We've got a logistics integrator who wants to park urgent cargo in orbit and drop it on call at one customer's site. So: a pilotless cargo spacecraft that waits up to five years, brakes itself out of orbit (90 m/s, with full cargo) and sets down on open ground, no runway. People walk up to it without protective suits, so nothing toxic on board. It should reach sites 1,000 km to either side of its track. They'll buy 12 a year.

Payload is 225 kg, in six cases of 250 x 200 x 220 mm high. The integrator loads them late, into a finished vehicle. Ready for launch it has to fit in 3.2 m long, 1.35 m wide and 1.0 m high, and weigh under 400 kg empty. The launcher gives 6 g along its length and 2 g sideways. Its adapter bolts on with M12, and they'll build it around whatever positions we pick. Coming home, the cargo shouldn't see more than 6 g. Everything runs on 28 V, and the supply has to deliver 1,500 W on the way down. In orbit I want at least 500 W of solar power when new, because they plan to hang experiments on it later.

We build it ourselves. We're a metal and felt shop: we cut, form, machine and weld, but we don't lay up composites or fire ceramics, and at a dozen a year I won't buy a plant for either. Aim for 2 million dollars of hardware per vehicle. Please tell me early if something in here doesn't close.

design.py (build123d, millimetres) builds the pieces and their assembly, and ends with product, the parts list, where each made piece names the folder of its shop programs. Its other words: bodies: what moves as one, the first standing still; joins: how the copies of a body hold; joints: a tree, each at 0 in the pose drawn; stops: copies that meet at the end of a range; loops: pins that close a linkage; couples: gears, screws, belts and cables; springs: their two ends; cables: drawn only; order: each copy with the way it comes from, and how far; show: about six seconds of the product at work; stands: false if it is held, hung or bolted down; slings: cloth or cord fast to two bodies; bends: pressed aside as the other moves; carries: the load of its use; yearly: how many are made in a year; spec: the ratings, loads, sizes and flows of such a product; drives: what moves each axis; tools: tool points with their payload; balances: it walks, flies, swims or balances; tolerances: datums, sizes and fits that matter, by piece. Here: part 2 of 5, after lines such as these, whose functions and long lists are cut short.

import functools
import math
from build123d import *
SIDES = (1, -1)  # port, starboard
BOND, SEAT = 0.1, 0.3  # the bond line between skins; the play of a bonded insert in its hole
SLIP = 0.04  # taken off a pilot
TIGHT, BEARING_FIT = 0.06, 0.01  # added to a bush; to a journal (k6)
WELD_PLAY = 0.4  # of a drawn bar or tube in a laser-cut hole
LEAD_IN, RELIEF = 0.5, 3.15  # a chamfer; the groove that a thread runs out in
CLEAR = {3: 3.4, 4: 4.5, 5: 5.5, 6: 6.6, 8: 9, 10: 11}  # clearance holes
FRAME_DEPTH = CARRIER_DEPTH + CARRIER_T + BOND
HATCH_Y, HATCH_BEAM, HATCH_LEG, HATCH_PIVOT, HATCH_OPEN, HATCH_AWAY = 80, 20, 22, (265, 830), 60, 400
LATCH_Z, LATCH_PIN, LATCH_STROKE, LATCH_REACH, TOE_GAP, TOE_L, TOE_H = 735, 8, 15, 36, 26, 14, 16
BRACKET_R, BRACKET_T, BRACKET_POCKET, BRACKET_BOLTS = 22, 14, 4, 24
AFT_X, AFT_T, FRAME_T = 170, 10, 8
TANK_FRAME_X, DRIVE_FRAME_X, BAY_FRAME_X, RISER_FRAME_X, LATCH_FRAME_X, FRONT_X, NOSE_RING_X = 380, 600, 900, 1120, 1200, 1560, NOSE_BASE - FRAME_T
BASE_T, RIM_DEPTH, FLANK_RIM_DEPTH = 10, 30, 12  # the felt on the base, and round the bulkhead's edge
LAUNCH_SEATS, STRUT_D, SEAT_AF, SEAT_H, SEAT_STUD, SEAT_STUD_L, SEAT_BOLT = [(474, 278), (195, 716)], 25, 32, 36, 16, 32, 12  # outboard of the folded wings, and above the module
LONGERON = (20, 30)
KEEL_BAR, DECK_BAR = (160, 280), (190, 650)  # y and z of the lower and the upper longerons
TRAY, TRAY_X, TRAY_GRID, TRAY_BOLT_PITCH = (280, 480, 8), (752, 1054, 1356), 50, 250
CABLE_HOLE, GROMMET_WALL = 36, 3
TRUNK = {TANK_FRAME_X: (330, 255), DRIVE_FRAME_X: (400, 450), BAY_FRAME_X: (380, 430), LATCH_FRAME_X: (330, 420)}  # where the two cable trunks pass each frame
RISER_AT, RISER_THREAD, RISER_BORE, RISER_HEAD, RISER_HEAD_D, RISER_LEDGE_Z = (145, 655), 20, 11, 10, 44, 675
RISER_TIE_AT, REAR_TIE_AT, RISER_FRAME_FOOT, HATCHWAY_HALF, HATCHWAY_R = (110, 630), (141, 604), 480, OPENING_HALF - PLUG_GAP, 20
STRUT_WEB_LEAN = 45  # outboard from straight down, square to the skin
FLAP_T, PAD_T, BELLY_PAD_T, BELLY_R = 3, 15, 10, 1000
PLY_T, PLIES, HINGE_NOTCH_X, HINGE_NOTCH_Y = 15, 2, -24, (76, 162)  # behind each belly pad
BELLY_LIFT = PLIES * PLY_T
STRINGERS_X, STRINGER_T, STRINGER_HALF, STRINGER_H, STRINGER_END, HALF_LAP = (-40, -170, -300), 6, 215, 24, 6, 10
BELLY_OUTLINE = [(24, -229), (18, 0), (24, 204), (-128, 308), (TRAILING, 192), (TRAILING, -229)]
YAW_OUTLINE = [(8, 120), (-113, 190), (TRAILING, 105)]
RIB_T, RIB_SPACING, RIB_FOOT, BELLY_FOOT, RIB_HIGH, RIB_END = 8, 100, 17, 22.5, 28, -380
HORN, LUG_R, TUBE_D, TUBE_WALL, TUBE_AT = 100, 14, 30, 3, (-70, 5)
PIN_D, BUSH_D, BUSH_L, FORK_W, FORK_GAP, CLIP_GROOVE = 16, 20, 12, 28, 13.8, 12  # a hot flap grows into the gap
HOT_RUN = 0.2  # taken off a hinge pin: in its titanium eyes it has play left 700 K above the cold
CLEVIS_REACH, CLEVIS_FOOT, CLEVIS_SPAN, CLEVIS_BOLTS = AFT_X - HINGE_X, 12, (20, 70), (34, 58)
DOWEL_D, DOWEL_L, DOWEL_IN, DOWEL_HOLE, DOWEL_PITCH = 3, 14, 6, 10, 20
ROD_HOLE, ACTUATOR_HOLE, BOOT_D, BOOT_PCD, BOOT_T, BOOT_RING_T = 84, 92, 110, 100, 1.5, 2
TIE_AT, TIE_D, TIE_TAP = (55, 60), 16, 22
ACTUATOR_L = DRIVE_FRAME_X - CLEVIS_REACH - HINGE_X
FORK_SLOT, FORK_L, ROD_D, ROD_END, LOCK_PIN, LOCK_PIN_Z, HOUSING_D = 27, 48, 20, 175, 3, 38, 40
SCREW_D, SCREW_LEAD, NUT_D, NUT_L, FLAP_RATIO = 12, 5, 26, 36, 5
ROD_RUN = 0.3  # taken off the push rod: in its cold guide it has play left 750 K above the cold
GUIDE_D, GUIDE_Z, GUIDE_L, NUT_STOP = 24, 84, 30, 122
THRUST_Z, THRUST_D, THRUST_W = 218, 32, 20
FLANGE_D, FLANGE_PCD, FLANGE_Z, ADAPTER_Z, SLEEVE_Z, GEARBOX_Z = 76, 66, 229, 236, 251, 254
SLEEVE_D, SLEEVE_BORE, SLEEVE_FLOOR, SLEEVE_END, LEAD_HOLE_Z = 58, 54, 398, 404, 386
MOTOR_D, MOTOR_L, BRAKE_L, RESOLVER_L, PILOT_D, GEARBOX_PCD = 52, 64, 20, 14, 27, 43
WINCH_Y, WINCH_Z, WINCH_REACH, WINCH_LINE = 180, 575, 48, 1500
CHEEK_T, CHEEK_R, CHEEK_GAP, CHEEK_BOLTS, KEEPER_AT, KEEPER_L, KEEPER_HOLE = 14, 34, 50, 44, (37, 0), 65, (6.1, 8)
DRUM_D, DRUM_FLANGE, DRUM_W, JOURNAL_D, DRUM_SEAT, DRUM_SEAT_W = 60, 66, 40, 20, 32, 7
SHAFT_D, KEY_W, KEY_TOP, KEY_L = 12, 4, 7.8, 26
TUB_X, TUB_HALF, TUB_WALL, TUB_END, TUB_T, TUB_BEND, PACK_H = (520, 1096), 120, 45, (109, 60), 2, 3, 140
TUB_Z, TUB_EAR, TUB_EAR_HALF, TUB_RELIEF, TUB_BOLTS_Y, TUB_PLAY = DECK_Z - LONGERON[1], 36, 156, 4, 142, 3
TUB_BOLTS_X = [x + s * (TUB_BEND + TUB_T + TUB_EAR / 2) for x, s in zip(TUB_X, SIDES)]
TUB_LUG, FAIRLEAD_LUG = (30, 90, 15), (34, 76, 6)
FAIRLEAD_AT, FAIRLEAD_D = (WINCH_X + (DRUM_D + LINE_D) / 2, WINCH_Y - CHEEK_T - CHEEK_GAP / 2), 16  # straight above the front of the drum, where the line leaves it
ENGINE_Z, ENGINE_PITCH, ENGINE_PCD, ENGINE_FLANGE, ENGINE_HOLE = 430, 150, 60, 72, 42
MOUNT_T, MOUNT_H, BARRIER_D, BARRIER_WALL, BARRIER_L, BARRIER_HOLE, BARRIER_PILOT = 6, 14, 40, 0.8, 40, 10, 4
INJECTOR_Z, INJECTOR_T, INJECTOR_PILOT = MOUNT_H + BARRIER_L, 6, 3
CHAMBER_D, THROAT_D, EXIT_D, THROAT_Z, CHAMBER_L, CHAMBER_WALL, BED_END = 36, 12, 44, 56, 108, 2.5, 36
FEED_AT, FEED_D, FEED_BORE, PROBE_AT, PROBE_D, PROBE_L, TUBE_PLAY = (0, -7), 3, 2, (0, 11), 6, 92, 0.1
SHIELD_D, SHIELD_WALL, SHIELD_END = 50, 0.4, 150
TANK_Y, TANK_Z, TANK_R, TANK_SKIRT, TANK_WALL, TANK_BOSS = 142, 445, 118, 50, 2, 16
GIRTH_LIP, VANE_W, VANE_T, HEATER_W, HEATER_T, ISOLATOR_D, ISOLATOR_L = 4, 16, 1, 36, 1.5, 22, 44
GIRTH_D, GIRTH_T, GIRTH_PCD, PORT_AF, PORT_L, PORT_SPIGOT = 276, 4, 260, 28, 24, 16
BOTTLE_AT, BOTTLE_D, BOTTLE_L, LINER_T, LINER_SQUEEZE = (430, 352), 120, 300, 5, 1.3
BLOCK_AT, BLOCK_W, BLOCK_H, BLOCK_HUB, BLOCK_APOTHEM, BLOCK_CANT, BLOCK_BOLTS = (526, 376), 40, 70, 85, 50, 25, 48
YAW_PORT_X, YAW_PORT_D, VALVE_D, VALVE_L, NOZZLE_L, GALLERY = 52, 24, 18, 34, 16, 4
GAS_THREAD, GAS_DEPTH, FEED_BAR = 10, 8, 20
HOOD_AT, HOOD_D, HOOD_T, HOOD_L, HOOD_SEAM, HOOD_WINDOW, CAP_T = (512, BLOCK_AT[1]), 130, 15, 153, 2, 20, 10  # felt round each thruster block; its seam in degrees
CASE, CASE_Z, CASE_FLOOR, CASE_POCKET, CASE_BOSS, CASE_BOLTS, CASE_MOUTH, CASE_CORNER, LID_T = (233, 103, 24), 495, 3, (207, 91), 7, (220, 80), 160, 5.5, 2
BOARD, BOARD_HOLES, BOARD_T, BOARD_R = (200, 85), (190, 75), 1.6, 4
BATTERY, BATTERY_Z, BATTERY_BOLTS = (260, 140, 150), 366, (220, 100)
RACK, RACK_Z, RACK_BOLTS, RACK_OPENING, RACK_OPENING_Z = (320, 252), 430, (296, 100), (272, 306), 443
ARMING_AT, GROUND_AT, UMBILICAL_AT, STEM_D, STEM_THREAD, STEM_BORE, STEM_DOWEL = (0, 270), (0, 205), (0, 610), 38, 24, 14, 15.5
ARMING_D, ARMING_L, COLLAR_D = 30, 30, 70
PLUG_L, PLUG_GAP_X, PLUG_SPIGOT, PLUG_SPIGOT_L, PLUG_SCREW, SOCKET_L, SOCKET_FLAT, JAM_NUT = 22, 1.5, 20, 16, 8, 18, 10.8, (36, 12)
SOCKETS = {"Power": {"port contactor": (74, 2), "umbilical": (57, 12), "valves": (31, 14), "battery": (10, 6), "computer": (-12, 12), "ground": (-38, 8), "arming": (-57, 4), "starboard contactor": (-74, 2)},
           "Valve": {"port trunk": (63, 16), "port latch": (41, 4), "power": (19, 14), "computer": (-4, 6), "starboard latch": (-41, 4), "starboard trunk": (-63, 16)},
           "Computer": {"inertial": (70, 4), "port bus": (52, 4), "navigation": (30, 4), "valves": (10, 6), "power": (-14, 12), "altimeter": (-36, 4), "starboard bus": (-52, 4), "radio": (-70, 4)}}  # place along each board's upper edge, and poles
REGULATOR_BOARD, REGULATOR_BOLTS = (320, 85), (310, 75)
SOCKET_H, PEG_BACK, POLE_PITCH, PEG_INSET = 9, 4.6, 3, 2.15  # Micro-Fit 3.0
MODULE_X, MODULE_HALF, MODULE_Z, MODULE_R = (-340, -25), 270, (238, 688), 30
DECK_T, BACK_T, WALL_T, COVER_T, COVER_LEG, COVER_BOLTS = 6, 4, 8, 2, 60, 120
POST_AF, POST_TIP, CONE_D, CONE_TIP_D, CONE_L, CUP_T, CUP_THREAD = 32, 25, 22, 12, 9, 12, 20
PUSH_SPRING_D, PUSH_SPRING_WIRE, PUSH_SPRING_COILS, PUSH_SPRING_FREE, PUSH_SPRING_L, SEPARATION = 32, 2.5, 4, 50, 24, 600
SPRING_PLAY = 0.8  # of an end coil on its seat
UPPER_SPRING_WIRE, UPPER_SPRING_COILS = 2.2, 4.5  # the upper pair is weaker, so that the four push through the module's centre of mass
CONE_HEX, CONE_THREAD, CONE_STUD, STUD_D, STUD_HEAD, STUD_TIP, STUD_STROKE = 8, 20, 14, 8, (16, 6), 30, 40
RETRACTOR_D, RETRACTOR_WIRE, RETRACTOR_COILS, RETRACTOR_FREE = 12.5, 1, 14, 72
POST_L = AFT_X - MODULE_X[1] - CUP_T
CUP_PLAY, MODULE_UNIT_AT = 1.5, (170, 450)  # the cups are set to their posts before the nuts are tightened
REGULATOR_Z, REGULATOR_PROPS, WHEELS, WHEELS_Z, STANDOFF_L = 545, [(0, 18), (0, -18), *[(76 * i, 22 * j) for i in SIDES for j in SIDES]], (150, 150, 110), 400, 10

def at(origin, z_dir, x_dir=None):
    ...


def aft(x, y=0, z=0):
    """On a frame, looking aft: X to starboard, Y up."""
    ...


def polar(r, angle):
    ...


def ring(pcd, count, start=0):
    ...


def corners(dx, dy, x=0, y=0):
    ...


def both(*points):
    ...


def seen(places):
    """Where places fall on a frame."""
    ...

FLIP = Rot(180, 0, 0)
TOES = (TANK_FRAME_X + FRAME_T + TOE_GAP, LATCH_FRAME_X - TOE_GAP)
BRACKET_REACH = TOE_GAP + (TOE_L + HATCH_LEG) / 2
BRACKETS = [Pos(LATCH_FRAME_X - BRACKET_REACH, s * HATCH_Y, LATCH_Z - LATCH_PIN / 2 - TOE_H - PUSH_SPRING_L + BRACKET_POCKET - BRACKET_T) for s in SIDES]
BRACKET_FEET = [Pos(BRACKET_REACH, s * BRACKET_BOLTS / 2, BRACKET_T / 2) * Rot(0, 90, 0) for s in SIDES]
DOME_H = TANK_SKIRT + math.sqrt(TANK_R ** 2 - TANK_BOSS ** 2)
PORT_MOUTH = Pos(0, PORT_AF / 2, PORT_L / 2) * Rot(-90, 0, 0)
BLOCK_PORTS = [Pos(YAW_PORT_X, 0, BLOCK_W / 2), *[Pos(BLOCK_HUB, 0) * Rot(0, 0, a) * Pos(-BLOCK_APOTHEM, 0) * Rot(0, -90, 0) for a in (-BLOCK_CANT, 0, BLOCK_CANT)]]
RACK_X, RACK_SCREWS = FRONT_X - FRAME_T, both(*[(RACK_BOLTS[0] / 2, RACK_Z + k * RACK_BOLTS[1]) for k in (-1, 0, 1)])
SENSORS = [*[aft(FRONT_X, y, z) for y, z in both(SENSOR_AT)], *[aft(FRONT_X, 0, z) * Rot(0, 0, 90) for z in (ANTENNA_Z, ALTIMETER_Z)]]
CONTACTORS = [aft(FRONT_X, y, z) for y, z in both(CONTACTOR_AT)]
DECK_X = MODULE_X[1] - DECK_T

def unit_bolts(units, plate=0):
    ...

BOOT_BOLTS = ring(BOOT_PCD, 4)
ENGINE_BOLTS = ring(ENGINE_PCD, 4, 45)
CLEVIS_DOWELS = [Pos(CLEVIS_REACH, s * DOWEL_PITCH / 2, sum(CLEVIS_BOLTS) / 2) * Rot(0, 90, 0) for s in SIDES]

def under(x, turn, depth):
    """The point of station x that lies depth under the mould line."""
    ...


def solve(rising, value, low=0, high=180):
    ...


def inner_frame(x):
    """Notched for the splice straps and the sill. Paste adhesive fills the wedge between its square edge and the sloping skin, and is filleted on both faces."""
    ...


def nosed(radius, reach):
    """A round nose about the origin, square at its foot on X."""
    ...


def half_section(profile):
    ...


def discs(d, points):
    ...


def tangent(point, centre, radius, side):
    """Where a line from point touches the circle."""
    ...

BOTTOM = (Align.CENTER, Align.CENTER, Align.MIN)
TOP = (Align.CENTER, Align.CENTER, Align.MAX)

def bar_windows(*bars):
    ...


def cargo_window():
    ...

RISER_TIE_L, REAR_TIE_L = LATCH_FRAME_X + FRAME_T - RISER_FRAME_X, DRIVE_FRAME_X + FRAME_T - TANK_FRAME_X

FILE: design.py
def make_riser_tie():
    """With the longeron on its other side, it takes a front riser's pull forward to the latch frame."""
    with BuildPart() as bar:
        Box(RISER_TIE_L, *LONGERON, align=(Align.MIN, Align.CENTER, Align.CENTER))
    return bar.part


def make_rear_riser_tie():
    """With the longeron beside it, it takes a rear riser's pull aft to the tank frame."""
    with BuildPart() as bar:
        Box(REAR_TIE_L, *LONGERON, align=(Align.MIN, Align.CENTER, Align.CENTER))
    return bar.part


def make_latch_frame():
    with BuildPart() as plate:
        with BuildSketch():
            add(inner_frame(LATCH_FRAME_X))
            add(cargo_window(), mode=Mode.SUBTRACT)
            add(bar_windows(KEEL_BAR, DECK_BAR, RISER_TIE_AT), mode=Mode.SUBTRACT)
            add(discs(16, both((HATCH_Y, LATCH_Z))) + discs(CLEAR[5], seen(bracket * foot for bracket in BRACKETS for foot in BRACKET_FEET)), mode=Mode.SUBTRACT)
            add(discs(CABLE_HOLE, both(TRUNK[LATCH_FRAME_X])), mode=Mode.SUBTRACT)
            with Locations((0, 235)):
                SlotOverall(180, 70, mode=Mode.SUBTRACT)
        extrude(amount=FRAME_T)
    return plate.part


def make_front_bulkhead():
    with BuildPart() as plate:
        with BuildSketch():
            add(inner_frame(FRONT_X))
            add(bar_windows(KEEL_BAR), mode=Mode.SUBTRACT)
            add(discs(6, RACK_SCREWS) + discs(CLEAR[4], seen(unit_bolts(SENSORS + CONTACTORS))), mode=Mode.SUBTRACT)
            with Locations((0, RACK_OPENING_Z)):
                RectangleRounded(*RACK_OPENING, 8, mode=Mode.SUBTRACT)
        extrude(amount=FRAME_T)
    return plate.part


def make_equipment_plate():
    """It carries the battery and the avionics, and comes out with them through the cargo bay."""
    with BuildPart() as plate:
        with BuildSketch():
            with Locations((0, RACK_Z)):
                RectangleRounded(*RACK, 10)
            add(discs(4, corners(*CASE_BOLTS, 0, CASE_Z)) + discs(CLEAR[6], corners(*BATTERY_BOLTS, 0, BATTERY_Z) + RACK_SCREWS), mode=Mode.SUBTRACT)
        extrude(amount=FRAME_T)
    return plate.part


BAR_START = AFT_X + AFT_T
KEEL_BAR_L, DECK_BAR_L = (x + FRAME_T - BAR_START for x in (FRONT_X, LATCH_FRAME_X))
TRAY_BOLTS_X = [x + s * TRAY_BOLT_PITCH / 2 for x in TRAY_X for s in SIDES]
POST_STUD, POST_TAP = 28, 26


def longeron(length, bolts_x):
    with BuildPart() as bar:
        Box(length, *LONGERON, align=(Align.MIN, Align.CENTER, Align.CENTER))
        for x in bolts_x:
            with Locations((x - BAR_START, 0)):
                Cylinder(3, LONGERON[1], mode=Mode.SUBTRACT)
        with Locations(Plane.YZ):
            Cylinder(5, POST_TAP, align=BOTTOM, mode=Mode.SUBTRACT)
    return bar.part


def make_lower_longeron():
    return longeron(KEEL_BAR_L, TRAY_BOLTS_X)


def make_upper_longeron():
    return longeron(DECK_BAR_L, ())


TUB_LUGS = [at((x, s * TUB_BOLTS_Y, TUB_Z - TUB_LUG[2]), (0, 0, 1), (s, 0, 0)) for x in TUB_BOLTS_X for s in SIDES]
FAIRLEADS = [at((FAIRLEAD_AT[0], s * FAIRLEAD_AT[1], TUB_Z), (0, 0, 1), (s, 0, 0)) for s in SIDES]


def lug(size, y, hole):
    """It is welded under an upper longeron, and reaches inboard past its hole at y."""
    with BuildPart() as plate:
        with BuildSketch():
            with Locations((0, DECK_BAR[0] + LONGERON[0] / 2 - y - size[1] / 2)):
                RectangleRounded(*size[:2], 3)
            Circle(hole / 2, mode=Mode.SUBTRACT)
        extrude(amount=size[2])
    return plate.part


def make_tub_lug():
    return lug(TUB_LUG, TUB_BOLTS_Y, 6)


def make_fairlead_lug():
    return lug(FAIRLEAD_LUG, FAIRLEAD_AT[1], FAIRLEAD_D + SEAT)


# The launcher's adapter, a handling stand or a sling takes the body by four seats on its base, each with a cone and an M12 thread.
# At 6 g a lower seat carries 11 kN and an upper one 6 kN; 2 g sideways bring a lower one to 19 kN
STRUT_L, STRUT_TAP, SEAT_TAP, SEAT_CONE = DRIVE_FRAME_X + FRAME_T - BAR_START, 30, 28, 19
LAUNCH_SEAT = [(0, -SEAT_STUD_L), (SEAT_STUD, -SEAT_STUD_L, 1), (SEAT_STUD, -RELIEF), (SEAT_STUD - 2.4, -RELIEF), (SEAT_STUD - 2.4, 0), (SEAT_AF + 6, 0), (SEAT_AF + 6, SEAT_H), (SEAT_CONE, SEAT_H),
               (SEAT_BOLT, SEAT_H - (SEAT_CONE - SEAT_BOLT) / 2), (SEAT_BOLT, SEAT_H - SEAT_TAP), (0, SEAT_H - SEAT_TAP)]


def make_launch_strut():
    with BuildPart() as strut:
        Cylinder(STRUT_D / 2, STRUT_L, align=BOTTOM)
        Cylinder(SEAT_STUD / 2, STRUT_TAP, align=BOTTOM, mode=Mode.SUBTRACT)
    return strut.part


def make_launch_seat():
    with BuildPart() as seat:
        revolve(half_section(LAUNCH_SEAT), Axis.Z)
        with BuildSketch():
            RegularPolygon(SEAT_AF / 2, 6, major_radius=False)
        extrude(amount=2 * SEAT_H, both=True, mode=Mode.INTERSECT)
    return seat.part


WEB_RELIEF = 12  # keeps the weld off the trays' threads


def web_outline(bar, lean, drop, start, end):
    """Between two frames, from drop under a bar's axis down to the shield carrier: X forward, Y up toward the bar."""
    def from_bar(x, turn):
        return (under(x, turn, FRAME_DEPTH) - Vector(0, *bar)).rotate(Axis.X, -lean)

    def skin(x):
        return x, max(from_bar(x, solve(lambda t: from_bar(x, t).Y, s * FRAME_T / 2, 0, 90)).Z for s in SIDES)

    edge = [skin(start + (end - start) * k / 4) for k in range(5)]
    with BuildSketch() as outline:
        with BuildLine():
            ThreePointArc(*edge[:3])
            ThreePointArc(*edge[2:])
            Polyline(edge[-1], (end, -drop), (start, -drop), edge[0])
        make_face()
    return outline.sketch


def make_keel_web():
    """It passes the cargo's thrust from a lower longeron into the skin, so that the frames don't bend under it."""
    with BuildPart() as web:
        with BuildSketch():
            add(web_outline(KEEL_BAR, 0, LONGERON[1] / 2, LATCH_FRAME_X + FRAME_T, FRONT_X))
            add(discs(2 * WEB_RELIEF, [(x, -LONGERON[1] / 2) for x in TRAY_BOLTS_X[-2:]]), mode=Mode.SUBTRACT)
        extrude(amount=FRAME_T / 2, both=True)
    return web.part


def make_strut_web():
    """It passes the launcher's thrust from a lower strut into the skin."""
    with BuildPart() as web:
        with BuildSketch():
            add(web_outline(LAUNCH_SEATS[0], STRUT_WEB_LEAN, STRUT_D / 2, TANK_FRAME_X + FRAME_T, DRIVE_FRAME_X))
        extrude(amount=FRAME_T / 2, both=True)
    return web.part


TIE_L = DRIVE_FRAME_X - BAR_START


def make_flap_tie():
    """Two of these take each actuator's 3.2 kN from the drive frame back to the flap's hinges."""
    with BuildPart() as tie:
        Cylinder(TIE_D / 2, TIE_L, align=BOTTOM)
        with Locations(Pos(0, 0, TIE_L), FLIP):
            Cylinder(4, TIE_TAP, align=TOP, mode=Mode.SUBTRACT)
    return tie.part


RISER_END = -FRAME_T - RISER_HEAD - 1
RISER_EYE = [(RISER_BORE, RISER_END, 2), (RISER_THREAD, RISER_END, 1), (RISER_THREAD, -FRAME_T), (RISER_THREAD - 2.4, -FRAME_T), (RISER_THREAD - 2.4, RELIEF - FRAME_T), (RISER_THREAD, RELIEF - FRAME_T),
             (RISER_THREAD, 0), (RISER_HEAD_D, 0), (RISER_HEAD_D, RISER_HEAD, 3), (RISER_BORE, RISER_HEAD, 2)]


def make_riser_eye():
    """The riser's loop pulls on it with 7 kN as the parafoil opens. A loaded riser leans toward the middle of the hatch, and the head, which stands higher than the frame, keeps it off the frame's edge."""
    with BuildPart() as eye:
        revolve(half_section(RISER_EYE), Axis.Z)
    return eye.part


def make_cargo_tray():
    with BuildPart() as tray:
        with BuildSketch():
            RectangleRounded(*TRAY[:2], 12)
            with GridLocations(TRAY_GRID, TRAY_GRID, 5, 9):  # M6 cargo grid
                Circle(3, mode=Mode.SUBTRACT)
        extrude(amount=TRAY[2])
        with Locations(*[(x, y, TRAY[2]) for x, y in corners(TRAY_BOLT_PITCH, 2 * KEEL_BAR[0])]):
            CounterSinkHole(CLEAR[6] / 2, 2.24 * 3, counter_sink_angle=90)
    return tray.part


def make_hatch_rib():
    """X forward from its rear toe, Y up from the latch pins: a beam under the hatch, and at each end a leg with a toe under a pin."""
    def roof(x):
        turn = solve(lambda t: -under(TOES[0] + x, t, FRAME_DEPTH).Y, -HATCH_Y - RIB_T / 2, 120)
        return x, under(TOES[0] + x, turn, FRAME_DEPTH).Z - LATCH_Z

    length, toe, sole = TOES[1] - TOES[0], -LATCH_PIN / 2, -LATCH_PIN / 2 - TOE_H
    top = [roof(TOE_L + (length - 2 * TOE_L) * k / 12) for k in range(13)]
    with BuildPart() as rib:
        with BuildSketch():
            with BuildLine():
                for k in range(0, 12, 2):
                    ThreePointArc(*top[k:k + 3])
                    ThreePointArc(*[(x, z - HATCH_BEAM) for x, z in top[k:k + 3]])
                for x, z in (top[0], top[-1]):
                    Line((x, z), (x, z - HATCH_BEAM))
            make_face()
            for (x, z), s in zip((top[0], top[-1]), SIDES):
                leg = [(x - s * TOE_L, toe), (x - s * TOE_L, sole), (x + s * HATCH_LEG, sole), (x + s * HATCH_LEG, z - 10), (x, z - 10), (x, toe)]
                Polygon(*leg[::s], align=None)
            with Locations((length + TOE_GAP - BRACKET_REACH, sole)):  # this tongue centres the push-off spring
                Trapezoid(PUSH_SPRING_D - 2 * PUSH_SPRING_WIRE - 2, 6, 60, rotation=180, align=(Align.CENTER, Align.MIN))
        extrude(amount=RIB_T / 2, both=True)
    return rib.part


BRACKET_TAP = 14


def make_spring_bracket():
    with BuildPart() as bracket:
        extrude(nosed(BRACKET_R, BRACKET_REACH), BRACKET_T)
        with Locations((0, 0, BRACKET_T)):
            Hole((PUSH_SPRING_D + SPRING_PLAY) / 2, BRACKET_POCKET)
        with Locations(*BRACKET_FEET):
            Cylinder(2.5, BRACKET_TAP, align=TOP, mode=Mode.SUBTRACT)
    return bracket.part


def coil(outer, wire, length):
    with BuildPart() as spring:
        Cylinder(outer / 2, length, align=BOTTOM)
        Cylinder(outer / 2 - wire, length, align=BOTTOM, mode=Mode.SUBTRACT)
    return spring.part


def channel(half, leg, t, radius):
    """The section of a bent channel: X across, its back on Y = 0."""
    with BuildSketch() as section:
        with Locations((0, leg)):
            RectangleRounded(2 * half, 2 * leg, radius + t)
            RectangleRounded(2 * (half - t), 2 * (leg - t), radius, mode=Mode.SUBTRACT)
        Rectangle(2 * half + 2, 2 * leg, mode=Mode.INTERSECT)
    return section.sketch


TUB_HOLES = [(x - TUB_X[0], s * TUB_BOLTS_Y) for x in TUB_BOLTS_X for s in SIDES]
TUB_L, TUB_SETBACK = TUB_X[1] - TUB_X[0], TUB_BEND + TUB_T


def make_canopy_tub():
    """Its four screws stand beside the pack. For loading it is lifted out with the pack laced in it, and laid by the hatch on the slack of the risers and the steering lines, which stay rigged."""
    start = TUB_SETBACK + TUB_EAR + TUB_RELIEF
    with BuildPart() as tub:
        extrude(Plane.YZ.offset(start) * channel(TUB_HALF, TUB_WALL, TUB_T, TUB_BEND), TUB_L - 2 * start, dir=(1, 0, 0))
        extrude(Pos(TUB_L / 2, 0) * (Plane.XZ * channel(TUB_L / 2, TUB_END[1], TUB_T, TUB_BEND)), TUB_END[0], both=True)
        with Locations(*[(x - TUB_X[0], 0) for x in TUB_BOLTS_X]):
            Box(TUB_EAR, 2 * TUB_EAR_HALF, TUB_T, align=BOTTOM)
        extrude(discs(CLEAR[6], TUB_HOLES), TUB_T, mode=Mode.SUBTRACT)
    return tub.part


FAIRLEAD = [(7, -14, 2), (FAIRLEAD_D, -14, 1), (FAIRLEAD_D, -RELIEF), (FAIRLEAD_D - 2.4, -RELIEF), (FAIRLEAD_D - 2.4, 0), (FAIRLEAD_D + 8, 0), (FAIRLEAD_D + 8, 3, 1), (7, 3, 2)]


def make_fairlead():
    with BuildPart() as eye:
        revolve(half_section(FAIRLEAD), Axis.Z)
    return eye.part


# Flaps: titanium plates behind pads of the shield's ablator. On the belly flaps, pad and plies are 40 thick together, as on the hull; the plies are stitched to the pad with silica thread.
# Only at the two hinges, where the flow has left the surface, are plies and plate notched for the clevises and the pins
BELLY_AXIS, BELLY_INSIDE = BELLY_R - BELLY_FOOT - FLAP_T, BELLY_R - BELLY_LIFT - FLAP_T
NOTCH_TURNS = [math.degrees(math.asin(y / BELLY_R)) for y in HINGE_NOTCH_Y]


def belly_layer(side, radius, thick):
    """A layer of that outer radius, about the axis of the flap's curved plate."""
    with BuildPart() as layer:
        for rise in (-0.06, 0.1):  # its edges stand square to the curve
            with BuildSketch(Plane.XY.offset(BELLY_AXIS - BELLY_R * (1 - rise))):
                Polygon(*[(x, side * y * (1 - rise)) for x, y in BELLY_OUTLINE[::side]], align=None)
        loft(ruled=True)
        with BuildSketch(Plane.YZ), Locations((0, BELLY_AXIS)):
            Circle(radius)
            Circle(radius - thick, mode=Mode.SUBTRACT)
        extrude(amount=500, both=True, mode=Mode.INTERSECT)
        if radius <= BELLY_R:
            with BuildSketch(Plane.YZ.offset(HINGE_NOTCH_X)), Locations((0, BELLY_AXIS)):
                for s in SIDES:
                    Polygon(*[polar(r, s * turn - 90) for r, turn in zip((BELLY_R + 10, BELLY_R + 10, BELLY_INSIDE - 10, BELLY_INSIDE - 10), NOTCH_TURNS + NOTCH_TURNS[::-1])][::s], align=None)
            extrude(amount=100, dir=(1, 0, 0), mode=Mode.SUBTRACT)
    return layer.part


def make_port_belly_flap():
    return belly_layer(1, BELLY_R - BELLY_LIFT, FLAP_T)


def make_starboard_belly_flap():
    return belly_layer(-1, BELLY_R - BELLY_LIFT, FLAP_T)


def make_belly_ply(side, ply):
    return belly_layer(side, BELLY_R - ply * PLY_T, PLY_T)


def plate_top(y):
    """The height of a belly flap's plate over the hinge."""
    return BELLY_AXIS - math.sqrt(BELLY_INSIDE ** 2 - y ** 2)


def make_belly_stringer():
    """X along the hinge, Y into the body. Three of them, half-lapped with the ribs, carry the plate's overhangs: 50 MPa at the drive's peak."""
    half, edge = STRINGER_HALF, plate_top(STRINGER_HALF)
    with BuildPart() as stringer:
        with BuildSketch():
            with BuildLine():
                for middle, end in ((0, 0), (STRINGER_H, STRINGER_END)):
                    ThreePointArc((-half, edge + end), (0, plate_top(0) + middle), (half, edge + end))
                for x in (-half, half):
                    Line((x, edge), (x, edge + STRINGER_END))
            make_face()
            with Locations(*[(y, belly_foot(y) + HALF_LAP) for y in (-RIB_SPACING, 0, RIB_SPACING)]):
                Rectangle(RIB_T + WELD_PLAY, STRINGER_H, align=(Align.CENTER, Align.MIN), mode=Mode.SUBTRACT)
        extrude(amount=STRINGER_T / 2, both=True)
    return stringer.part


def belly_foot(y):
    """The height of the foot of the rib at y."""
    return plate_top(abs(y) + RIB_T / 2)


def half_laps(y):
    with BuildSketch() as slots, Locations(*[(x, belly_foot(y)) for x in STRINGERS_X]):
        Rectangle(STRINGER_T + WELD_PLAY, 2 * HALF_LAP)
    return slots.sketch


def make_port_belly_pad():
    return belly_layer(1, BELLY_R + BELLY_PAD_T, BELLY_PAD_T)


def make_starboard_belly_pad():
    return belly_layer(-1, BELLY_R + BELLY_PAD_T, BELLY_PAD_T)


def yaw_layer(thick):
    with BuildPart() as layer:
        with BuildSketch() as outline:
            Polygon(*YAW_OUTLINE, *[(x, -y) for x, y in YAW_OUTLINE[::-1]], align=None)
            fillet(outline.vertices(), 15)
        extrude(amount=thick)
    return layer.part


def make_yaw_flap():
    return yaw_layer(FLAP_T)


def make_yaw_flap_pad():
    return yaw_layer(PAD_T)


def flap_rib(foot, eye, lift=0):
    """X forward, Y into the body, with its foot and its eye at those heights over the hinge"""
    knee, nose = (TUBE_AT[0] - 30, lift + RIB_HIGH), YAW_OUTLINE[0][0]
    shoulder = knee if eye else (TUBE_AT[0] + 20, RIB_HIGH)
    touch = tangent(shoulder, (0, eye), LUG_R, -1)
    with BuildPart() as rib:
        with BuildSketch():
            with BuildLine():
                Polyline(touch, *dict.fromkeys([shoulder, knee]), (RIB_END, foot + 8), (RIB_END, foot), (nose, foot), (LUG_R, lift - 10), (LUG_R, eye))
                RadiusArc((LUG_R, eye), touch, -LUG_R)
            make_face()
            add(discs(BUSH_D, [(0, eye)]) + discs(TUBE_D + WELD_PLAY, [(TUBE_AT[0], lift + TUBE_AT[1])]), mode=Mode.SUBTRACT)
            if eye:
                add(discs(26, [(-22, (lift + eye) / 2)]), mode=Mode.SUBTRACT)
            if lift:
                add(half_laps(0), mode=Mode.SUBTRACT)
        extrude(amount=RIB_T / 2, both=True)
    return rib.part


def make_hinge_rib():
    return flap_rib(-RIB_FOOT, 0)


def make_belly_rib():
    """It stands on the plate, and reaches down through the notch to its eye."""
    foot, high = belly_foot(RIB_SPACING), BELLY_LIFT + RIB_HIGH
    heel = (HINGE_NOTCH_X + 1, foot)
    touch = tangent(heel, (0, 0), LUG_R, 1)
    with BuildPart() as rib:
        with BuildSketch():
            with BuildLine():
                Polyline((LUG_R, 0), (LUG_R, high - 2 * LUG_R), (-LUG_R, high), (TUBE_AT[0] - 30, high), (RIB_END, foot + 8), (RIB_END, foot), heel, touch)
                ThreePointArc(touch, (0, -LUG_R), (LUG_R, 0))
            make_face()
            add(discs(BUSH_D, [(0, 0)]) + discs(TUBE_D + WELD_PLAY, [(TUBE_AT[0], BELLY_LIFT + TUBE_AT[1])]), mode=Mode.SUBTRACT)
            add(half_laps(RIB_SPACING), mode=Mode.SUBTRACT)
        extrude(amount=RIB_T / 2, both=True)
    return rib.part


def make_belly_horn():
    return flap_rib(belly_foot(0), HORN, BELLY_LIFT)


def make_yaw_horn():
    return flap_rib(-RIB_FOOT, HORN)


TUBE_L = 2 * RIB_SPACING + RIB_T + 12


def make_torque_tube():
    with BuildPart() as tube:  # open at both ends, to vent
        Cylinder(TUBE_D / 2, TUBE_L)
        Cylinder(TUBE_D / 2 - TUBE_WALL, TUBE_L, mode=Mode.SUBTRACT)
    return tube.part


BUSH = [(PIN_D, -BUSH_L / 2, 0.3), (BUSH_D + TIGHT, -BUSH_L / 2, LEAD_IN), (BUSH_D + TIGHT, BUSH_L / 2, LEAD_IN), (PIN_D, BUSH_L / 2, 0.3)]
CLIP_Z, CLIP_T = FORK_W + 0.2, 1.3  # DIN 6799 12
PIN = [(0, -3), (PIN_D + 4, -3, LEAD_IN), (PIN_D + 4, 0), (PIN_D - HOT_RUN, 0), (PIN_D - HOT_RUN, CLIP_Z), (CLIP_GROOVE, CLIP_Z), (CLIP_GROOVE, CLIP_Z + CLIP_T + 0.05),
       (PIN_D - HOT_RUN, CLIP_Z + CLIP_T + 0.05), (PIN_D - HOT_RUN, FORK_W + 5, 1), (0, FORK_W + 5)]


def make_bush():
    with BuildPart() as bush:
        revolve(half_section(BUSH), Axis.Z)
    return bush.part


def make_hinge_pin():
    with BuildPart() as pin:
        revolve(half_section(PIN), Axis.Z)
    return pin.part


def clevis_outline():
    low, high = CLEVIS_SPAN
    root = CLEVIS_REACH - CLEVIS_FOOT
    below, above = tangent((CLEVIS_REACH, low), (0, 0), LUG_R, -1), tangent((root, high), (0, 0), LUG_R, 1)
    with BuildSketch() as outline:
        with BuildLine():
            Polyline(below, (CLEVIS_REACH, low), (CLEVIS_REACH, high), (root, high), above)
            ThreePointArc(above, polar(LUG_R, 230), below)
        make_face()
    return outline.sketch

def fork(outline, slot_end):
    """A fork round a pin along Z, slotted from its nose as far as slot_end on X."""
    with BuildPart() as block:
        extrude(outline, FORK_W / 2, both=True)
        with Locations((slot_end, 0)):
            Box(100, 200, FORK_GAP, align=(Align.MAX, Align.CENTER, Align.CENTER), mode=Mode.SUBTRACT)
        with Locations(Pos(0, 0, FORK_W / 2), FLIP * Pos(0, 0, FORK_W / 2)):
            CounterSinkHole(PIN_D / 2, PIN_D / 2 + LEAD_IN, counter_sink_angle=90)
    return block.part


def make_clevis():
    with BuildPart() as clevis:
        add(fork(clevis_outline(), CLEVIS_REACH - CLEVIS_FOOT))
        with Locations(*[Pos(CLEVIS_REACH, y) * Rot(0, 90, 0) for y in CLEVIS_BOLTS]):
            Cylinder(4, CLEVIS_FOOT, align=TOP, mode=Mode.SUBTRACT)
        with Locations(*[Rot(-90, 0, 0) * dowel for dowel in CLEVIS_DOWELS]):  # they bring a flap's two hinges into line
            Cylinder(DOWEL_D / 2, DOWEL_HOLE, align=TOP, mode=Mode.SUBTRACT)
    return clevis.part


# Flap actuator and winch


def make_rod_fork():
    with BuildPart() as end:
        add(fork(nosed(LUG_R, FORK_L), FORK_SLOT))
        with Locations(Pos(FORK_L, 0) * Rot(0, 90, 0)):
            Cylinder(5, FORK_L - FORK_SLOT, align=TOP, mode=Mode.SUBTRACT)
        with Locations((LOCK_PIN_Z, 0)):
            Cylinder(LOCK_PIN / 2, FORK_W, mode=Mode.SUBTRACT)
    return end.part


ROD_FLOOR, ROD_TAP = 92, 16
PUSH_ROD = [(0, FORK_SLOT + 3), (10, FORK_SLOT + 3, 1), (10, FORK_L - RELIEF), (7.6, FORK_L - RELIEF), (7.6, FORK_L), (ROD_D - ROD_RUN, FORK_L, LEAD_IN), (ROD_D - ROD_RUN, ROD_END, LEAD_IN),
            (16, ROD_END), (16, ROD_END - ROD_TAP), (13, ROD_END - ROD_TAP), (13, ROD_FLOOR), (0, ROD_FLOOR)]
GUIDE = [(ROD_D, GUIDE_Z - 3, LEAD_IN), (GUIDE_D + 4, GUIDE_Z - 3, LEAD_IN), (GUIDE_D + 4, GUIDE_Z), (GUIDE_D + TIGHT, GUIDE_Z), (GUIDE_D + TIGHT, GUIDE_Z + GUIDE_L, LEAD_IN), (ROD_D, GUIDE_Z + GUIDE_L, LEAD_IN)]
HOUSING = [(GUIDE_D, GUIDE_Z, LEAD_IN), (HOUSING_D, GUIDE_Z, 2), (HOUSING_D, FLANGE_Z), (FLANGE_D, FLANGE_Z, LEAD_IN), (FLANGE_D, ADAPTER_Z, LEAD_IN),
           (THRUST_D, ADAPTER_Z, LEAD_IN), (THRUST_D, THRUST_Z), (NUT_D + 2, THRUST_Z), (NUT_D + 2, NUT_STOP), (GUIDE_D, NUT_STOP)]
ADAPTER = [(THRUST_D, ADAPTER_Z, LEAD_IN), (FLANGE_D, ADAPTER_Z, LEAD_IN), (FLANGE_D, SLEEVE_Z, LEAD_IN), (SLEEVE_BORE - SLIP, SLEEVE_Z), (SLEEVE_BORE - SLIP, GEARBOX_Z, LEAD_IN),
           (PILOT_D, GEARBOX_Z, LEAD_IN), (PILOT_D, THRUST_Z + THRUST_W), (THRUST_D, THRUST_Z + THRUST_W)]
SLEEVE = [(SLEEVE_BORE, SLEEVE_Z, LEAD_IN), (FLANGE_D, SLEEVE_Z, LEAD_IN), (FLANGE_D, SLEEVE_Z + 10, LEAD_IN), (SLEEVE_D, SLEEVE_Z + 10), (SLEEVE_D, SLEEVE_END, 2),
          (2 * LUG_R, SLEEVE_END), (2 * LUG_R, ACTUATOR_L + LUG_R, 4), (0, ACTUATOR_L + LUG_R), (0, SLEEVE_FLOOR), (SLEEVE_BORE, SLEEVE_FLOOR)]
FLANGE_BOLTS, GEARBOX_BOLTS = ring(FLANGE_PCD, 4), ring(GEARBOX_PCD, 4, 45)


def make_push_rod():
    with BuildPart() as rod:
        revolve(half_section(PUSH_ROD), Axis.Z)
        with Locations(Pos(0, 0, LOCK_PIN_Z) * Rot(90, 0, 0)):  # its pin takes the screw's torque
            Cylinder(LOCK_PIN / 2, ROD_D, mode=Mode.SUBTRACT)
    return rod.part


def make_rod_guide():
    with BuildPart() as guide:
        revolve(half_section(GUIDE), Axis.Z)
    return guide.part


def make_screw_housing():
    with BuildPart() as housing:
        revolve(half_section(HOUSING), Axis.Z)
        with Locations(*[(x, y, ADAPTER_Z) for x, y in FLANGE_BOLTS]):
            Cylinder(CLEAR[5] / 2, ADAPTER_Z - FLANGE_Z, align=TOP, mode=Mode.SUBTRACT)
    return housing.part


def make_gearbox_adapter():
    with BuildPart() as adapter:
        revolve(half_section(ADAPTER), Axis.Z)
        with Locations(*[(x, y, GEARBOX_Z) for x, y in FLANGE_BOLTS]):
            Hole(CLEAR[5] / 2, GEARBOX_Z - ADAPTER_Z)
        with Locations(*[Pos(x, y, ADAPTER_Z) * FLIP for x, y in GEARBOX_BOLTS]):
            CounterSinkHole(CLEAR[4] / 2, 2.24 * 2, counter_sink_angle=90)
    return adapter.part


def make_motor_sleeve():
    with BuildPart() as sleeve:
        revolve(half_section(SLEEVE), Axis.Z)
        with Locations(*[(0, s * (RIB_T / 2 + LUG_R), SLEEVE_END) for s in SIDES]):  # flats leave the tang
            Box(40, 2 * LUG_R, 50, align=BOTTOM, mode=Mode.SUBTRACT)
        with Locations(Pos(0, 0, ACTUATOR_L) * Rot(90, 0, 0)):
            Cylinder(BUSH_D / 2, 2 * LUG_R, mode=Mode.SUBTRACT)
        with Locations(Pos(0, 0, LEAD_HOLE_Z) * Rot(90, 0, 0)):  # for the motor's cable, to either side
            Cylinder(6, SLEEVE_D + 2, mode=Mode.SUBTRACT)
        with Locations(*[(x, y, SLEEVE_Z) for x, y in FLANGE_BOLTS]):
            Cylinder(2.5, 10, align=BOTTOM, mode=Mode.SUBTRACT)
    return sleeve.part


def make_boot_ring():
    with BuildPart() as clamp:
        with BuildSketch():
            Circle(BOOT_D / 2)
            add(discs(ROD_HOLE - 4, [(0, 0)]) + discs(CLEAR[4], BOOT_BOLTS), mode=Mode.SUBTRACT)
        extrude(amount=BOOT_RING_T)
    return clamp.part


CHEEK_TAP = 14


def make_winch_cheek():
    with BuildPart() as cheek:
        extrude(nosed(CHEEK_R, WINCH_REACH), CHEEK_T)
        with Locations((0, 0, CHEEK_T)):
            CounterBoreHole(PILOT_D / 2, DRUM_SEAT / 2, DRUM_SEAT_W)  # bearing 6804
            CounterSinkHole(DRUM_SEAT / 2, DRUM_SEAT / 2 + 0.3, 1, 90)
            with Locations(*GEARBOX_BOLTS):
                CounterSinkHole(CLEAR[4] / 2, 2.24 * 2, counter_sink_angle=90)
            with Locations(KEEPER_AT):  # blind, so that the keeper is shut in
                Hole(KEEPER_HOLE[0] / 2, KEEPER_HOLE[1])
        with Locations(*[Pos(WINCH_REACH, s * CHEEK_BOLTS / 2, CHEEK_T / 2) * Rot(0, 90, 0) for s in SIDES]):
            Cylinder(2.5, CHEEK_TAP, align=TOP, mode=Mode.SUBTRACT)
    return cheek.part


DRUM_L = CHEEK_GAP + 2 * DRUM_SEAT_W
DRUM_SIDE = [(JOURNAL_D + BEARING_FIT, 0, LEAD_IN), (JOURNAL_D + BEARING_FIT, DRUM_SEAT_W), (JOURNAL_D + 3, DRUM_SEAT_W), (JOURNAL_D + 3, DRUM_SEAT_W + 1), (DRUM_FLANGE, DRUM_SEAT_W + 1, LEAD_IN),
             (DRUM_FLANGE, (DRUM_L - DRUM_W) / 2), (DRUM_D, (DRUM_L - DRUM_W) / 2)]
DRUM = [(SHAFT_D, 0, LEAD_IN), *DRUM_SIDE, *[(d, DRUM_L - z, *c) for d, z, *c in DRUM_SIDE[::-1]], (16.5, DRUM_L), (16.5, KEY_L), (SHAFT_D, KEY_L)]
LINE_HOLE_Z = (DRUM_L + DRUM_W) / 2 - 5


def make_winch_drum():
    with BuildPart() as drum:
        revolve(half_section(DRUM), Axis.Z)
        Box(KEY_TOP, KEY_W, KEY_L, align=(Align.MIN, Align.CENTER, Align.MIN), mode=Mode.SUBTRACT)
        with Locations(Pos(0, 0, LINE_HOLE_Z) * Rot(0, -90, 0)):  # the line is knotted in the bore
            Cylinder(2, DRUM_D, align=BOTTOM, mode=Mode.SUBTRACT)
    return drum.part


# Propulsion


def make_tank_dome():
    with BuildPart() as dome:
        with BuildSketch(Plane.XZ):
            with BuildLine():
                for r, top in ((TANK_R, DOME_H), (TANK_R + TANK_WALL, DOME_H + TANK_WALL)):
                    crown = (math.sqrt(r ** 2 - (top - TANK_SKIRT) ** 2), top)
                    Line((r, 0), (r, TANK_SKIRT))
                    RadiusArc((r, TANK_SKIRT), crown, -r)
                    Line(crown, (PORT_SPIGOT / 2, top))
                Line((TANK_R, 0), (TANK_R + TANK_WALL, 0))
                Line((PORT_SPIGOT / 2, DOME_H), (PORT_SPIGOT / 2, DOME_H + TANK_WALL))
            make_face()
        revolve(axis=Axis.Z)
    return dome.part


def make_girth_ring():
    with BuildPart() as girth:
        with BuildSketch():
            Circle(GIRTH_D / 2)
            Circle(TANK_R - GIRTH_LIP, mode=Mode.SUBTRACT)
            add(discs(CLEAR[5], ring(GIRTH_PCD, 6)), mode=Mode.SUBTRACT)
        extrude(amount=GIRTH_T)
    return girth.part


def make_tank_vane():
    """X out from the tank's axis, Y along it. In free fall the narrow gap between vane and wall draws the propellant to the ports and keeps the gas in the middle."""
    with BuildPart() as vane:
        with BuildSketch():
            SlotCenterToCenter(2 * TANK_SKIRT + GIRTH_T, 2 * (TANK_R - GIRTH_LIP), rotation=90)
            SlotCenterToCenter(2 * TANK_SKIRT + GIRTH_T, 2 * (TANK_R - GIRTH_LIP - VANE_W), rotation=90, mode=Mode.SUBTRACT)
            with Locations((GIRTH_LIP, 0)):
                Rectangle(TANK_R, 4 * TANK_R, align=(Align.MIN, Align.CENTER), mode=Mode.INTERSECT)
        extrude(amount=VANE_T / 2, both=True)
    return vane.part


PORT = [(6, -3), (PORT_SPIGOT - 0.2, -3, LEAD_IN), (PORT_SPIGOT - 0.2, 0), (PORT_AF + 5, 0), (PORT_AF + 5, PORT_L, 2.5), (0, PORT_L), (0, PORT_L - 8), (6, PORT_L - 8)]


def make_tank_port():
    with BuildPart() as port:
        revolve(half_section(PORT), Axis.Z)
        with BuildSketch():  # the fitting seals on one of its flats
            RegularPolygon(PORT_AF / 2, 6, major_radius=False)
        extrude(amount=2 * PORT_L, both=True, mode=Mode.INTERSECT)
        with Locations(PORT_MOUTH):
            Cylinder(GAS_THREAD / 2, GAS_DEPTH + 4, align=TOP, mode=Mode.SUBTRACT)
    return port.part


def make_bottle_liner():
    with BuildPart() as liner:
        with BuildSketch():
            Circle(BOTTLE_D / 2 + LINER_T)
            Circle(BOTTLE_D / 2 - LINER_SQUEEZE, mode=Mode.SUBTRACT)
        extrude(amount=FRAME_T)
    return liner.part


# An engine, along Z from the bulkhead. Only the pierced barrier and the feed tube join its hot end to the cold mount and valve: they pass about 40 W
BARRIER_SEAT, CHAMBER_OUT, FEED_Z = BARRIER_D - 2 * BARRIER_WALL - TUBE_PLAY, CHAMBER_D + 2 * CHAMBER_WALL, (GAS_DEPTH + 4, INJECTOR_Z + INJECTOR_T + INJECTOR_PILOT)
SHIELD_SEAT = SHIELD_D - 2 * SHIELD_WALL - TUBE_PLAY
MOUNT = [(0, 0), (ENGINE_FLANGE, 0, LEAD_IN), (ENGINE_FLANGE, MOUNT_T, LEAD_IN), (SHIELD_SEAT, MOUNT_T), (SHIELD_SEAT, MOUNT_H, LEAD_IN), (BARRIER_SEAT, MOUNT_H),
         (BARRIER_SEAT, MOUNT_H + BARRIER_PILOT, LEAD_IN), (0, MOUNT_H + BARRIER_PILOT)]
INJECTOR = [(0, -BARRIER_PILOT), (BARRIER_SEAT, -BARRIER_PILOT, LEAD_IN), (BARRIER_SEAT, 0), (CHAMBER_OUT, 0), (CHAMBER_OUT, INJECTOR_T), (CHAMBER_D - TUBE_PLAY, INJECTOR_T),
            (CHAMBER_D - TUBE_PLAY, INJECTOR_T + INJECTOR_PILOT, LEAD_IN), (0, INJECTOR_T + INJECTOR_PILOT)]
CHAMBER_IN = [(CHAMBER_D, 0), (CHAMBER_D, BED_END), (THROAT_D, THROAT_Z - 2), (THROAT_D, THROAT_Z + 2), (EXIT_D, CHAMBER_L)]
CHAMBER = [*[(d + 2 * CHAMBER_WALL, z) for d, z in CHAMBER_IN], *CHAMBER_IN[::-1]]
TUBE_HOLES = [(FEED_AT, FEED_D + TUBE_PLAY), (PROBE_AT, PROBE_D + TUBE_PLAY)]
BARRIER_HOLES = [Rot(0, 0, 45 * k) * Pos(BARRIER_D / 2, 0, BARRIER_L / 2) * Rot(0, 90, 0) for k in range(8)]


def make_engine_mount():
    with BuildPart() as mount:
        revolve(half_section(MOUNT), Axis.Z)
        extrude(discs(CLEAR[5], ENGINE_BOLTS), MOUNT_T, mode=Mode.SUBTRACT)
        extrude(discs(GAS_THREAD, [FEED_AT]), FEED_Z[0], mode=Mode.SUBTRACT)
        for place, d in TUBE_HOLES:
            with Locations(place):
                Hole(d / 2)
    return mount.part


def make_heat_barrier():
    with BuildPart() as barrier:
        Cylinder(BARRIER_D / 2, BARRIER_L, align=BOTTOM)
        Cylinder(BARRIER_D / 2 - BARRIER_WALL, BARRIER_L, align=BOTTOM, mode=Mode.SUBTRACT)
        with Locations(*BARRIER_HOLES):
            Cylinder(BARRIER_HOLE / 2, BARRIER_D / 4, mode=Mode.SUBTRACT)
    return barrier.part


def make_heat_shield():
    """Polished, and fixed at the cold end only. Inside it the hot end loses 32 W at 350 C, which the 60 W heater reaches in 25 minutes, before the module is dropped."""
    with BuildPart() as shield:
        Cylinder(SHIELD_D / 2, SHIELD_END - MOUNT_T, align=BOTTOM)
        Cylinder(SHIELD_D / 2 - SHIELD_WALL, SHIELD_END - MOUNT_T, align=BOTTOM, mode=Mode.SUBTRACT)
    return shield.part


def make_feed_tube():
    with BuildPart() as tube:
        Cylinder(FEED_D / 2, FEED_Z[1] - FEED_Z[0], align=BOTTOM)
        Cylinder(FEED_BORE / 2, FEED_Z[1] - FEED_Z[0], align=BOTTOM, mode=Mode.SUBTRACT)
    return tube.part


def make_injector():
    with BuildPart() as head:
        revolve(half_section(INJECTOR), Axis.Z)
        for place, d in TUBE_HOLES:
            with Locations(place):
                Hole(d / 2)
    return head.part


def make_thrust_chamber():
    with BuildPart() as chamber:
        revolve(half_section(CHAMBER), Axis.Z)
    return chamber.part


def block_outline():
    edge = BLOCK_APOTHEM / math.cos(math.radians(BLOCK_CANT / 2))
    nose = [(BLOCK_HUB - x, y) for x, y in (polar(edge, k * BLOCK_CANT) for k in (1.5, 0.5, -0.5, -1.5))]
    with BuildSketch() as outline:
        Polygon((AFT_X, BLOCK_H / 2), (BLOCK_HUB, BLOCK_H / 2), *nose, (BLOCK_HUB, -BLOCK_H / 2), (AFT_X, -BLOCK_H / 2), align=None)
    return outline.sketch


BLOCK_INLET = Pos(AFT_X, 0) * Rot(0, 90, 0)
BLOCK_FEET = [Pos(AFT_X, s * BLOCK_BOLTS / 2) * Rot(0, 90, 0) for s in SIDES]
GALLERIES = [(BLOCK_PORTS[0], GALLERY, BLOCK_W / 2), *[(port, 2 * GALLERY - 1, BLOCK_APOTHEM) for port in BLOCK_PORTS[1:]], (BLOCK_INLET, 9, AFT_X - BLOCK_HUB)]


def make_thruster_block():
    with BuildPart() as block:
        extrude(block_outline(), BLOCK_W / 2, both=True)
        for port, d, depth in GALLERIES:
            with Locations(port):
                Cylinder(GAS_THREAD / 2, GAS_DEPTH + 3, align=TOP, mode=Mode.SUBTRACT)
                Cylinder(d / 2, depth, align=TOP, mode=Mode.SUBTRACT)
        with Locations(Pos(BLOCK_HUB, 0) * Rot(0, -90, 0)):  # the point of the inlet's drill
            Cone(4.5, 0, 2.7, align=BOTTOM, mode=Mode.SUBTRACT)
        with Locations(*BLOCK_FEET):
            Cylinder(3, 16, align=TOP, mode=Mode.SUBTRACT)
    return block.part


NOZZLE_THROAT, NOZZLE_EXIT = 2, 12
NOZZLE = [(NOZZLE_THROAT, -7), (8, -7, LEAD_IN), (8, -2), (6.6, -2), (6.6, 0), (15, 0, 0.3), (15, NOZZLE_L, 0.3), (NOZZLE_EXIT, NOZZLE_L),
          (NOZZLE_THROAT, NOZZLE_L - (NOZZLE_EXIT - NOZZLE_THROAT) / 2 / math.tan(math.radians(30)))]


def make_thruster_nozzle():
    with BuildPart() as nozzle:
        revolve(half_section(NOZZLE), Axis.Z)
    return nozzle.part


# Ceramic felt keeps the wake and the hot fairing off each thruster block, its valves and their leads, and off the arming plug
HOODS = [at((AFT_X - BASE_T, s * HOOD_AT[0], HOOD_AT[1]), (-1, 0, 0), (0, s, 0)) for s in SIDES]
HOOD_WINDOW_Z, HOOD_WINDOW_TURN = AFT_X - BASE_T - YAW_PORT_X, math.degrees(HOOD_WINDOW / (HOOD_D - 2 * HOOD_T)) * 2
COLLAR, COLLAR_T = aft(AFT_X - BASE_T, *ARMING_AT), ARMING_L - BASE_T


def make_thruster_hood():
    """Z aft from the base blanket, X outboard: rolled from a flat, and sewn shut along its inboard side. The yaw valve stands in its window."""
    with BuildPart() as hood:
        for start, turn, z, length, mode in ((180 + HOOD_SEAM / 2, 360 - HOOD_SEAM, HOOD_L / 2, HOOD_L, Mode.ADD), (-HOOD_WINDOW_TURN / 2, HOOD_WINDOW_TURN, HOOD_WINDOW_Z, HOOD_WINDOW, Mode.SUBTRACT)):
            with BuildSketch(Plane.XZ.rotated((0, 0, start))), Locations(((HOOD_D - HOOD_T) / 2, z)):
                Rectangle(HOOD_T + 2 * (mode == Mode.SUBTRACT), length)
            revolve(axis=Axis.Z, revolution_arc=turn, mode=mode)
    return hood.part


def make_hood_cap():
    """Only the three nozzles pass through it."""
    x, reach = BLOCK_AT[0] - HOOD_AT[0], BLOCK_HUB - (AFT_X - BASE_T - HOOD_L - CAP_T / 2)
    with BuildPart() as cap:
        with BuildSketch():
            Circle(HOOD_D / 2)
            add(discs(VALVE_D + 1, [(x, 0)]), mode=Mode.SUBTRACT)
            with Locations(*[(x, s * reach * math.tan(math.radians(BLOCK_CANT))) for s in SIDES]):
                SlotCenterToCenter(CAP_T / 2, VALVE_D + 1, rotation=90, mode=Mode.SUBTRACT)
        extrude(amount=CAP_T)
    return cap.part


def make_arming_collar():
    with BuildPart() as collar:
        with BuildSketch():
            Circle(COLLAR_D / 2)
            Circle((ARMING_D + 1) / 2, mode=Mode.SUBTRACT)
        extrude(amount=COLLAR_T)
    return collar.part


def make_arming_lid():
    """It is tacked on with cement once the vehicle is armed, and peeled off to make it safe."""
    with BuildPart() as lid:
        Cylinder(COLLAR_D / 2, CAP_T, align=BOTTOM)
    return lid.part


# Avionics


def case_pocket(bosses):
    with BuildSketch() as pocket:
        Rectangle(*CASE_POCKET)
        if bosses:
            with GridLocations(*CASE_POCKET, 2, 2):
                RectangleRounded(28, 28, 4, mode=Mode.SUBTRACT)
        offset(amount=-CASE_CORNER)
        offset(amount=CASE_CORNER)
    return pocket.sketch


def make_avionics_tray():
    with BuildPart() as tray:
        with BuildSketch():
            RectangleRounded(*CASE[:2], 4)
            add(discs(CLEAR[4], corners(*CASE_BOLTS)), mode=Mode.SUBTRACT)
        extrude(amount=CASE[2])
        extrude(Pos(0, 0, CASE_BOSS) * case_pocket(False), CASE[2], mode=Mode.SUBTRACT)
        extrude(Pos(0, 0, CASE_FLOOR) * case_pocket(True), CASE[2], mode=Mode.SUBTRACT)
        with Locations((0, CASE[1] / 2, CASE_BOSS)):  # the mouth for the board's connectors
            Box(CASE_MOUTH, 20, CASE[2], align=BOTTOM, mode=Mode.SUBTRACT)
        with Locations(*corners(*BOARD_HOLES)):
            Cylinder(1.5, CASE_BOSS, align=BOTTOM, mode=Mode.SUBTRACT)
    return tray.part


def make_avionics_lid():
    with BuildPart() as lid:
        with BuildSketch():
            RectangleRounded(*CASE[:2], 4)
            add(discs(CLEAR[4], corners(*CASE_BOLTS)), mode=Mode.SUBTRACT)
        extrude(amount=LID_T)
    return lid.part


def make_board(name):
    """A bare board, with holes for the pegs of the sockets at its edge."""
    pegs = [(x + s * ((poles / 2 - 1) * POLE_PITCH / 2 - PEG_INSET), BOARD[1] / 2 - PEG_BACK) for x, poles in SOCKETS.get(name, {}).values() for s in (SIDES if poles > 6 else (0,))]
    with BuildPart() as board:
        with BuildSketch():
            RectangleRounded(*(REGULATOR_BOARD if name == "Regulator" else BOARD), BOARD_R)
            add(discs(3.2, REGULATOR_SCREWS if name == "Regulator" else corners(*BOARD_HOLES)) + discs(3, pegs), mode=Mode.SUBTRACT)
        extrude(amount=BOARD_T)
    return board.part


# Separation

SPRING_SEAT = PUSH_SPRING_D - 2 * PUSH_SPRING_WIRE - SPRING_PLAY
POST_END = POST_L - PUSH_SPRING_L - CONE_HEX  # all along Z from the bulkhead: the post, the cone that is screwed into it, and the stud whose head pulls on the cone
STUD_SEAT, RETRACTOR_L = POST_END - CONE_STUD, CONE_STUD + CONE_HEX
POST_FLOOR, POST_BORE = STUD_SEAT - STUD_HEAD[1] - STUD_STROKE, CONE_THREAD - 1.5
POST = [(0, -POST_STUD), (10, -POST_STUD, 1), (10, -RELIEF), (7.6, -RELIEF), (7.6, 0), (POST_AF + 6, 0), (POST_AF + 6, POST_END), (CONE_THREAD, POST_END), (CONE_THREAD, STUD_SEAT - 2),
        (POST_BORE, STUD_SEAT - 2), (POST_BORE, POST_FLOOR), (0, POST_FLOOR)]
CONE = [(RETRACTOR_D + 0.5, STUD_SEAT), (CONE_THREAD, STUD_SEAT, 1), (CONE_THREAD, POST_END - RELIEF), (CONE_THREAD - 2.4, POST_END - RELIEF), (CONE_THREAD - 2.4, POST_END), (POST_AF + 6, POST_END),
        (POST_AF + 6, POST_L - PUSH_SPRING_L), (SPRING_SEAT, POST_L - PUSH_SPRING_L), (SPRING_SEAT, POST_L - PUSH_SPRING_L + 4), (POST_TIP, POST_L - PUSH_SPRING_L + 5), (POST_TIP, POST_L - 1),
        (CONE_D + 1, POST_L - 1), (CONE_D, POST_L), (CONE_TIP_D, POST_L + CONE_L), (STUD_D + 0.5, POST_L + CONE_L), (STUD_D + 0.5, STUD_SEAT + RETRACTOR_L), (RETRACTOR_D + 0.5, STUD_SEAT + RETRACTOR_L)]
CUP = [(CONE_D, 0), (PUSH_SPRING_D + 8, 0, LEAD_IN), (PUSH_SPRING_D + 8, CUP_T, LEAD_IN), (CUP_THREAD, CUP_T), (CUP_THREAD, CUP_T + DECK_T - RELIEF), (CUP_THREAD - 2.4, CUP_T + DECK_T - RELIEF),
       (CUP_THREAD - 2.4, CUP_T + DECK_T), (CUP_THREAD, CUP_T + DECK_T), (CUP_THREAD, CUP_T + DECK_T + 10, 1), (CONE_TIP_D, CUP_T + DECK_T + 10), (CONE_TIP_D, CONE_L)]
STEM_L, STEM_STUD = AFT_X - MODULE_X[1] - SOCKET_L - PLUG_GAP_X - PLUG_L, AFT_T + JAM_NUT[1] + 2
STEM = [(STEM_BORE, -STEM_STUD, LEAD_IN), (STEM_THREAD, -STEM_STUD, 1), (STEM_THREAD, -RELIEF), (STEM_THREAD - 2.4, -RELIEF), (STEM_THREAD - 2.4, 0), (STEM_D, 0, LEAD_IN), (STEM_D, STEM_L, LEAD_IN),
        (PLUG_SPIGOT, STEM_L, LEAD_IN), (PLUG_SPIGOT, 30), (STEM_BORE, 30)]
STEM_SCREW = Pos(0, STEM_D / 2, STEM_L - PLUG_SCREW) * Rot(-90, 0, 0)


def from_hexagon_bar(profile):
    with BuildPart() as part:
        revolve(half_section(profile), Axis.Z)
        with BuildSketch():
            RegularPolygon(POST_AF / 2, 6, major_radius=False)
        extrude(amount=2 * POST_L, both=True, mode=Mode.INTERSECT)
    return part.part


def make_separation_post():
    return from_hexagon_bar(POST)


def make_separation_cone():
    return from_hexagon_bar(CONE)


def make_retractor_spring():
    """Once the nut lets go, it draws the stud back inside the cone in 15 ms, while the module has moved less than 1."""
    return coil(RETRACTOR_D, RETRACTOR_WIRE, RETRACTOR_L)


def make_separation_cup():
    with BuildPart() as cup:
        revolve(half_section(CUP), Axis.Z)
    return cup.part


def make_push_off_spring():
    return coil(PUSH_SPRING_D, PUSH_SPRING_WIRE, PUSH_SPRING_L)


def make_upper_push_off_spring():
    return coil(PUSH_SPRING_D, UPPER_SPRING_WIRE, PUSH_SPRING_L)


def make_umbilical_stem():
    with BuildPart() as stem:
        revolve(half_section(STEM), Axis.Z)
        extrude(discs(DOWEL_D, [(0, STEM_DOWEL)]), DOWEL_HOLE, mode=Mode.SUBTRACT)  # a dowel clocks it to the bulkhead, and a set screw on its flat clocks the plug
        with Locations(STEM_SCREW):
            Cylinder(2, STEM_D / 2, align=TOP, mode=Mode.SUBTRACT)
    return stem.part



REGULATOR_SCREWS = corners(*REGULATOR_BOLTS) + REGULATOR_PROPS  # six posts between the sockets take the push of the plugs
REGULATOR_HOLES, WHEEL_SCREWS = [(y, REGULATOR_Z + z) for y, z in REGULATOR_SCREWS], corners(WHEELS[0] - 20, WHEELS[1] - 20, 0, WHEELS_Z)
MODULE_UNITS = [aft(DECK_X, y, z) for y, z in both(MODULE_UNIT_AT)]
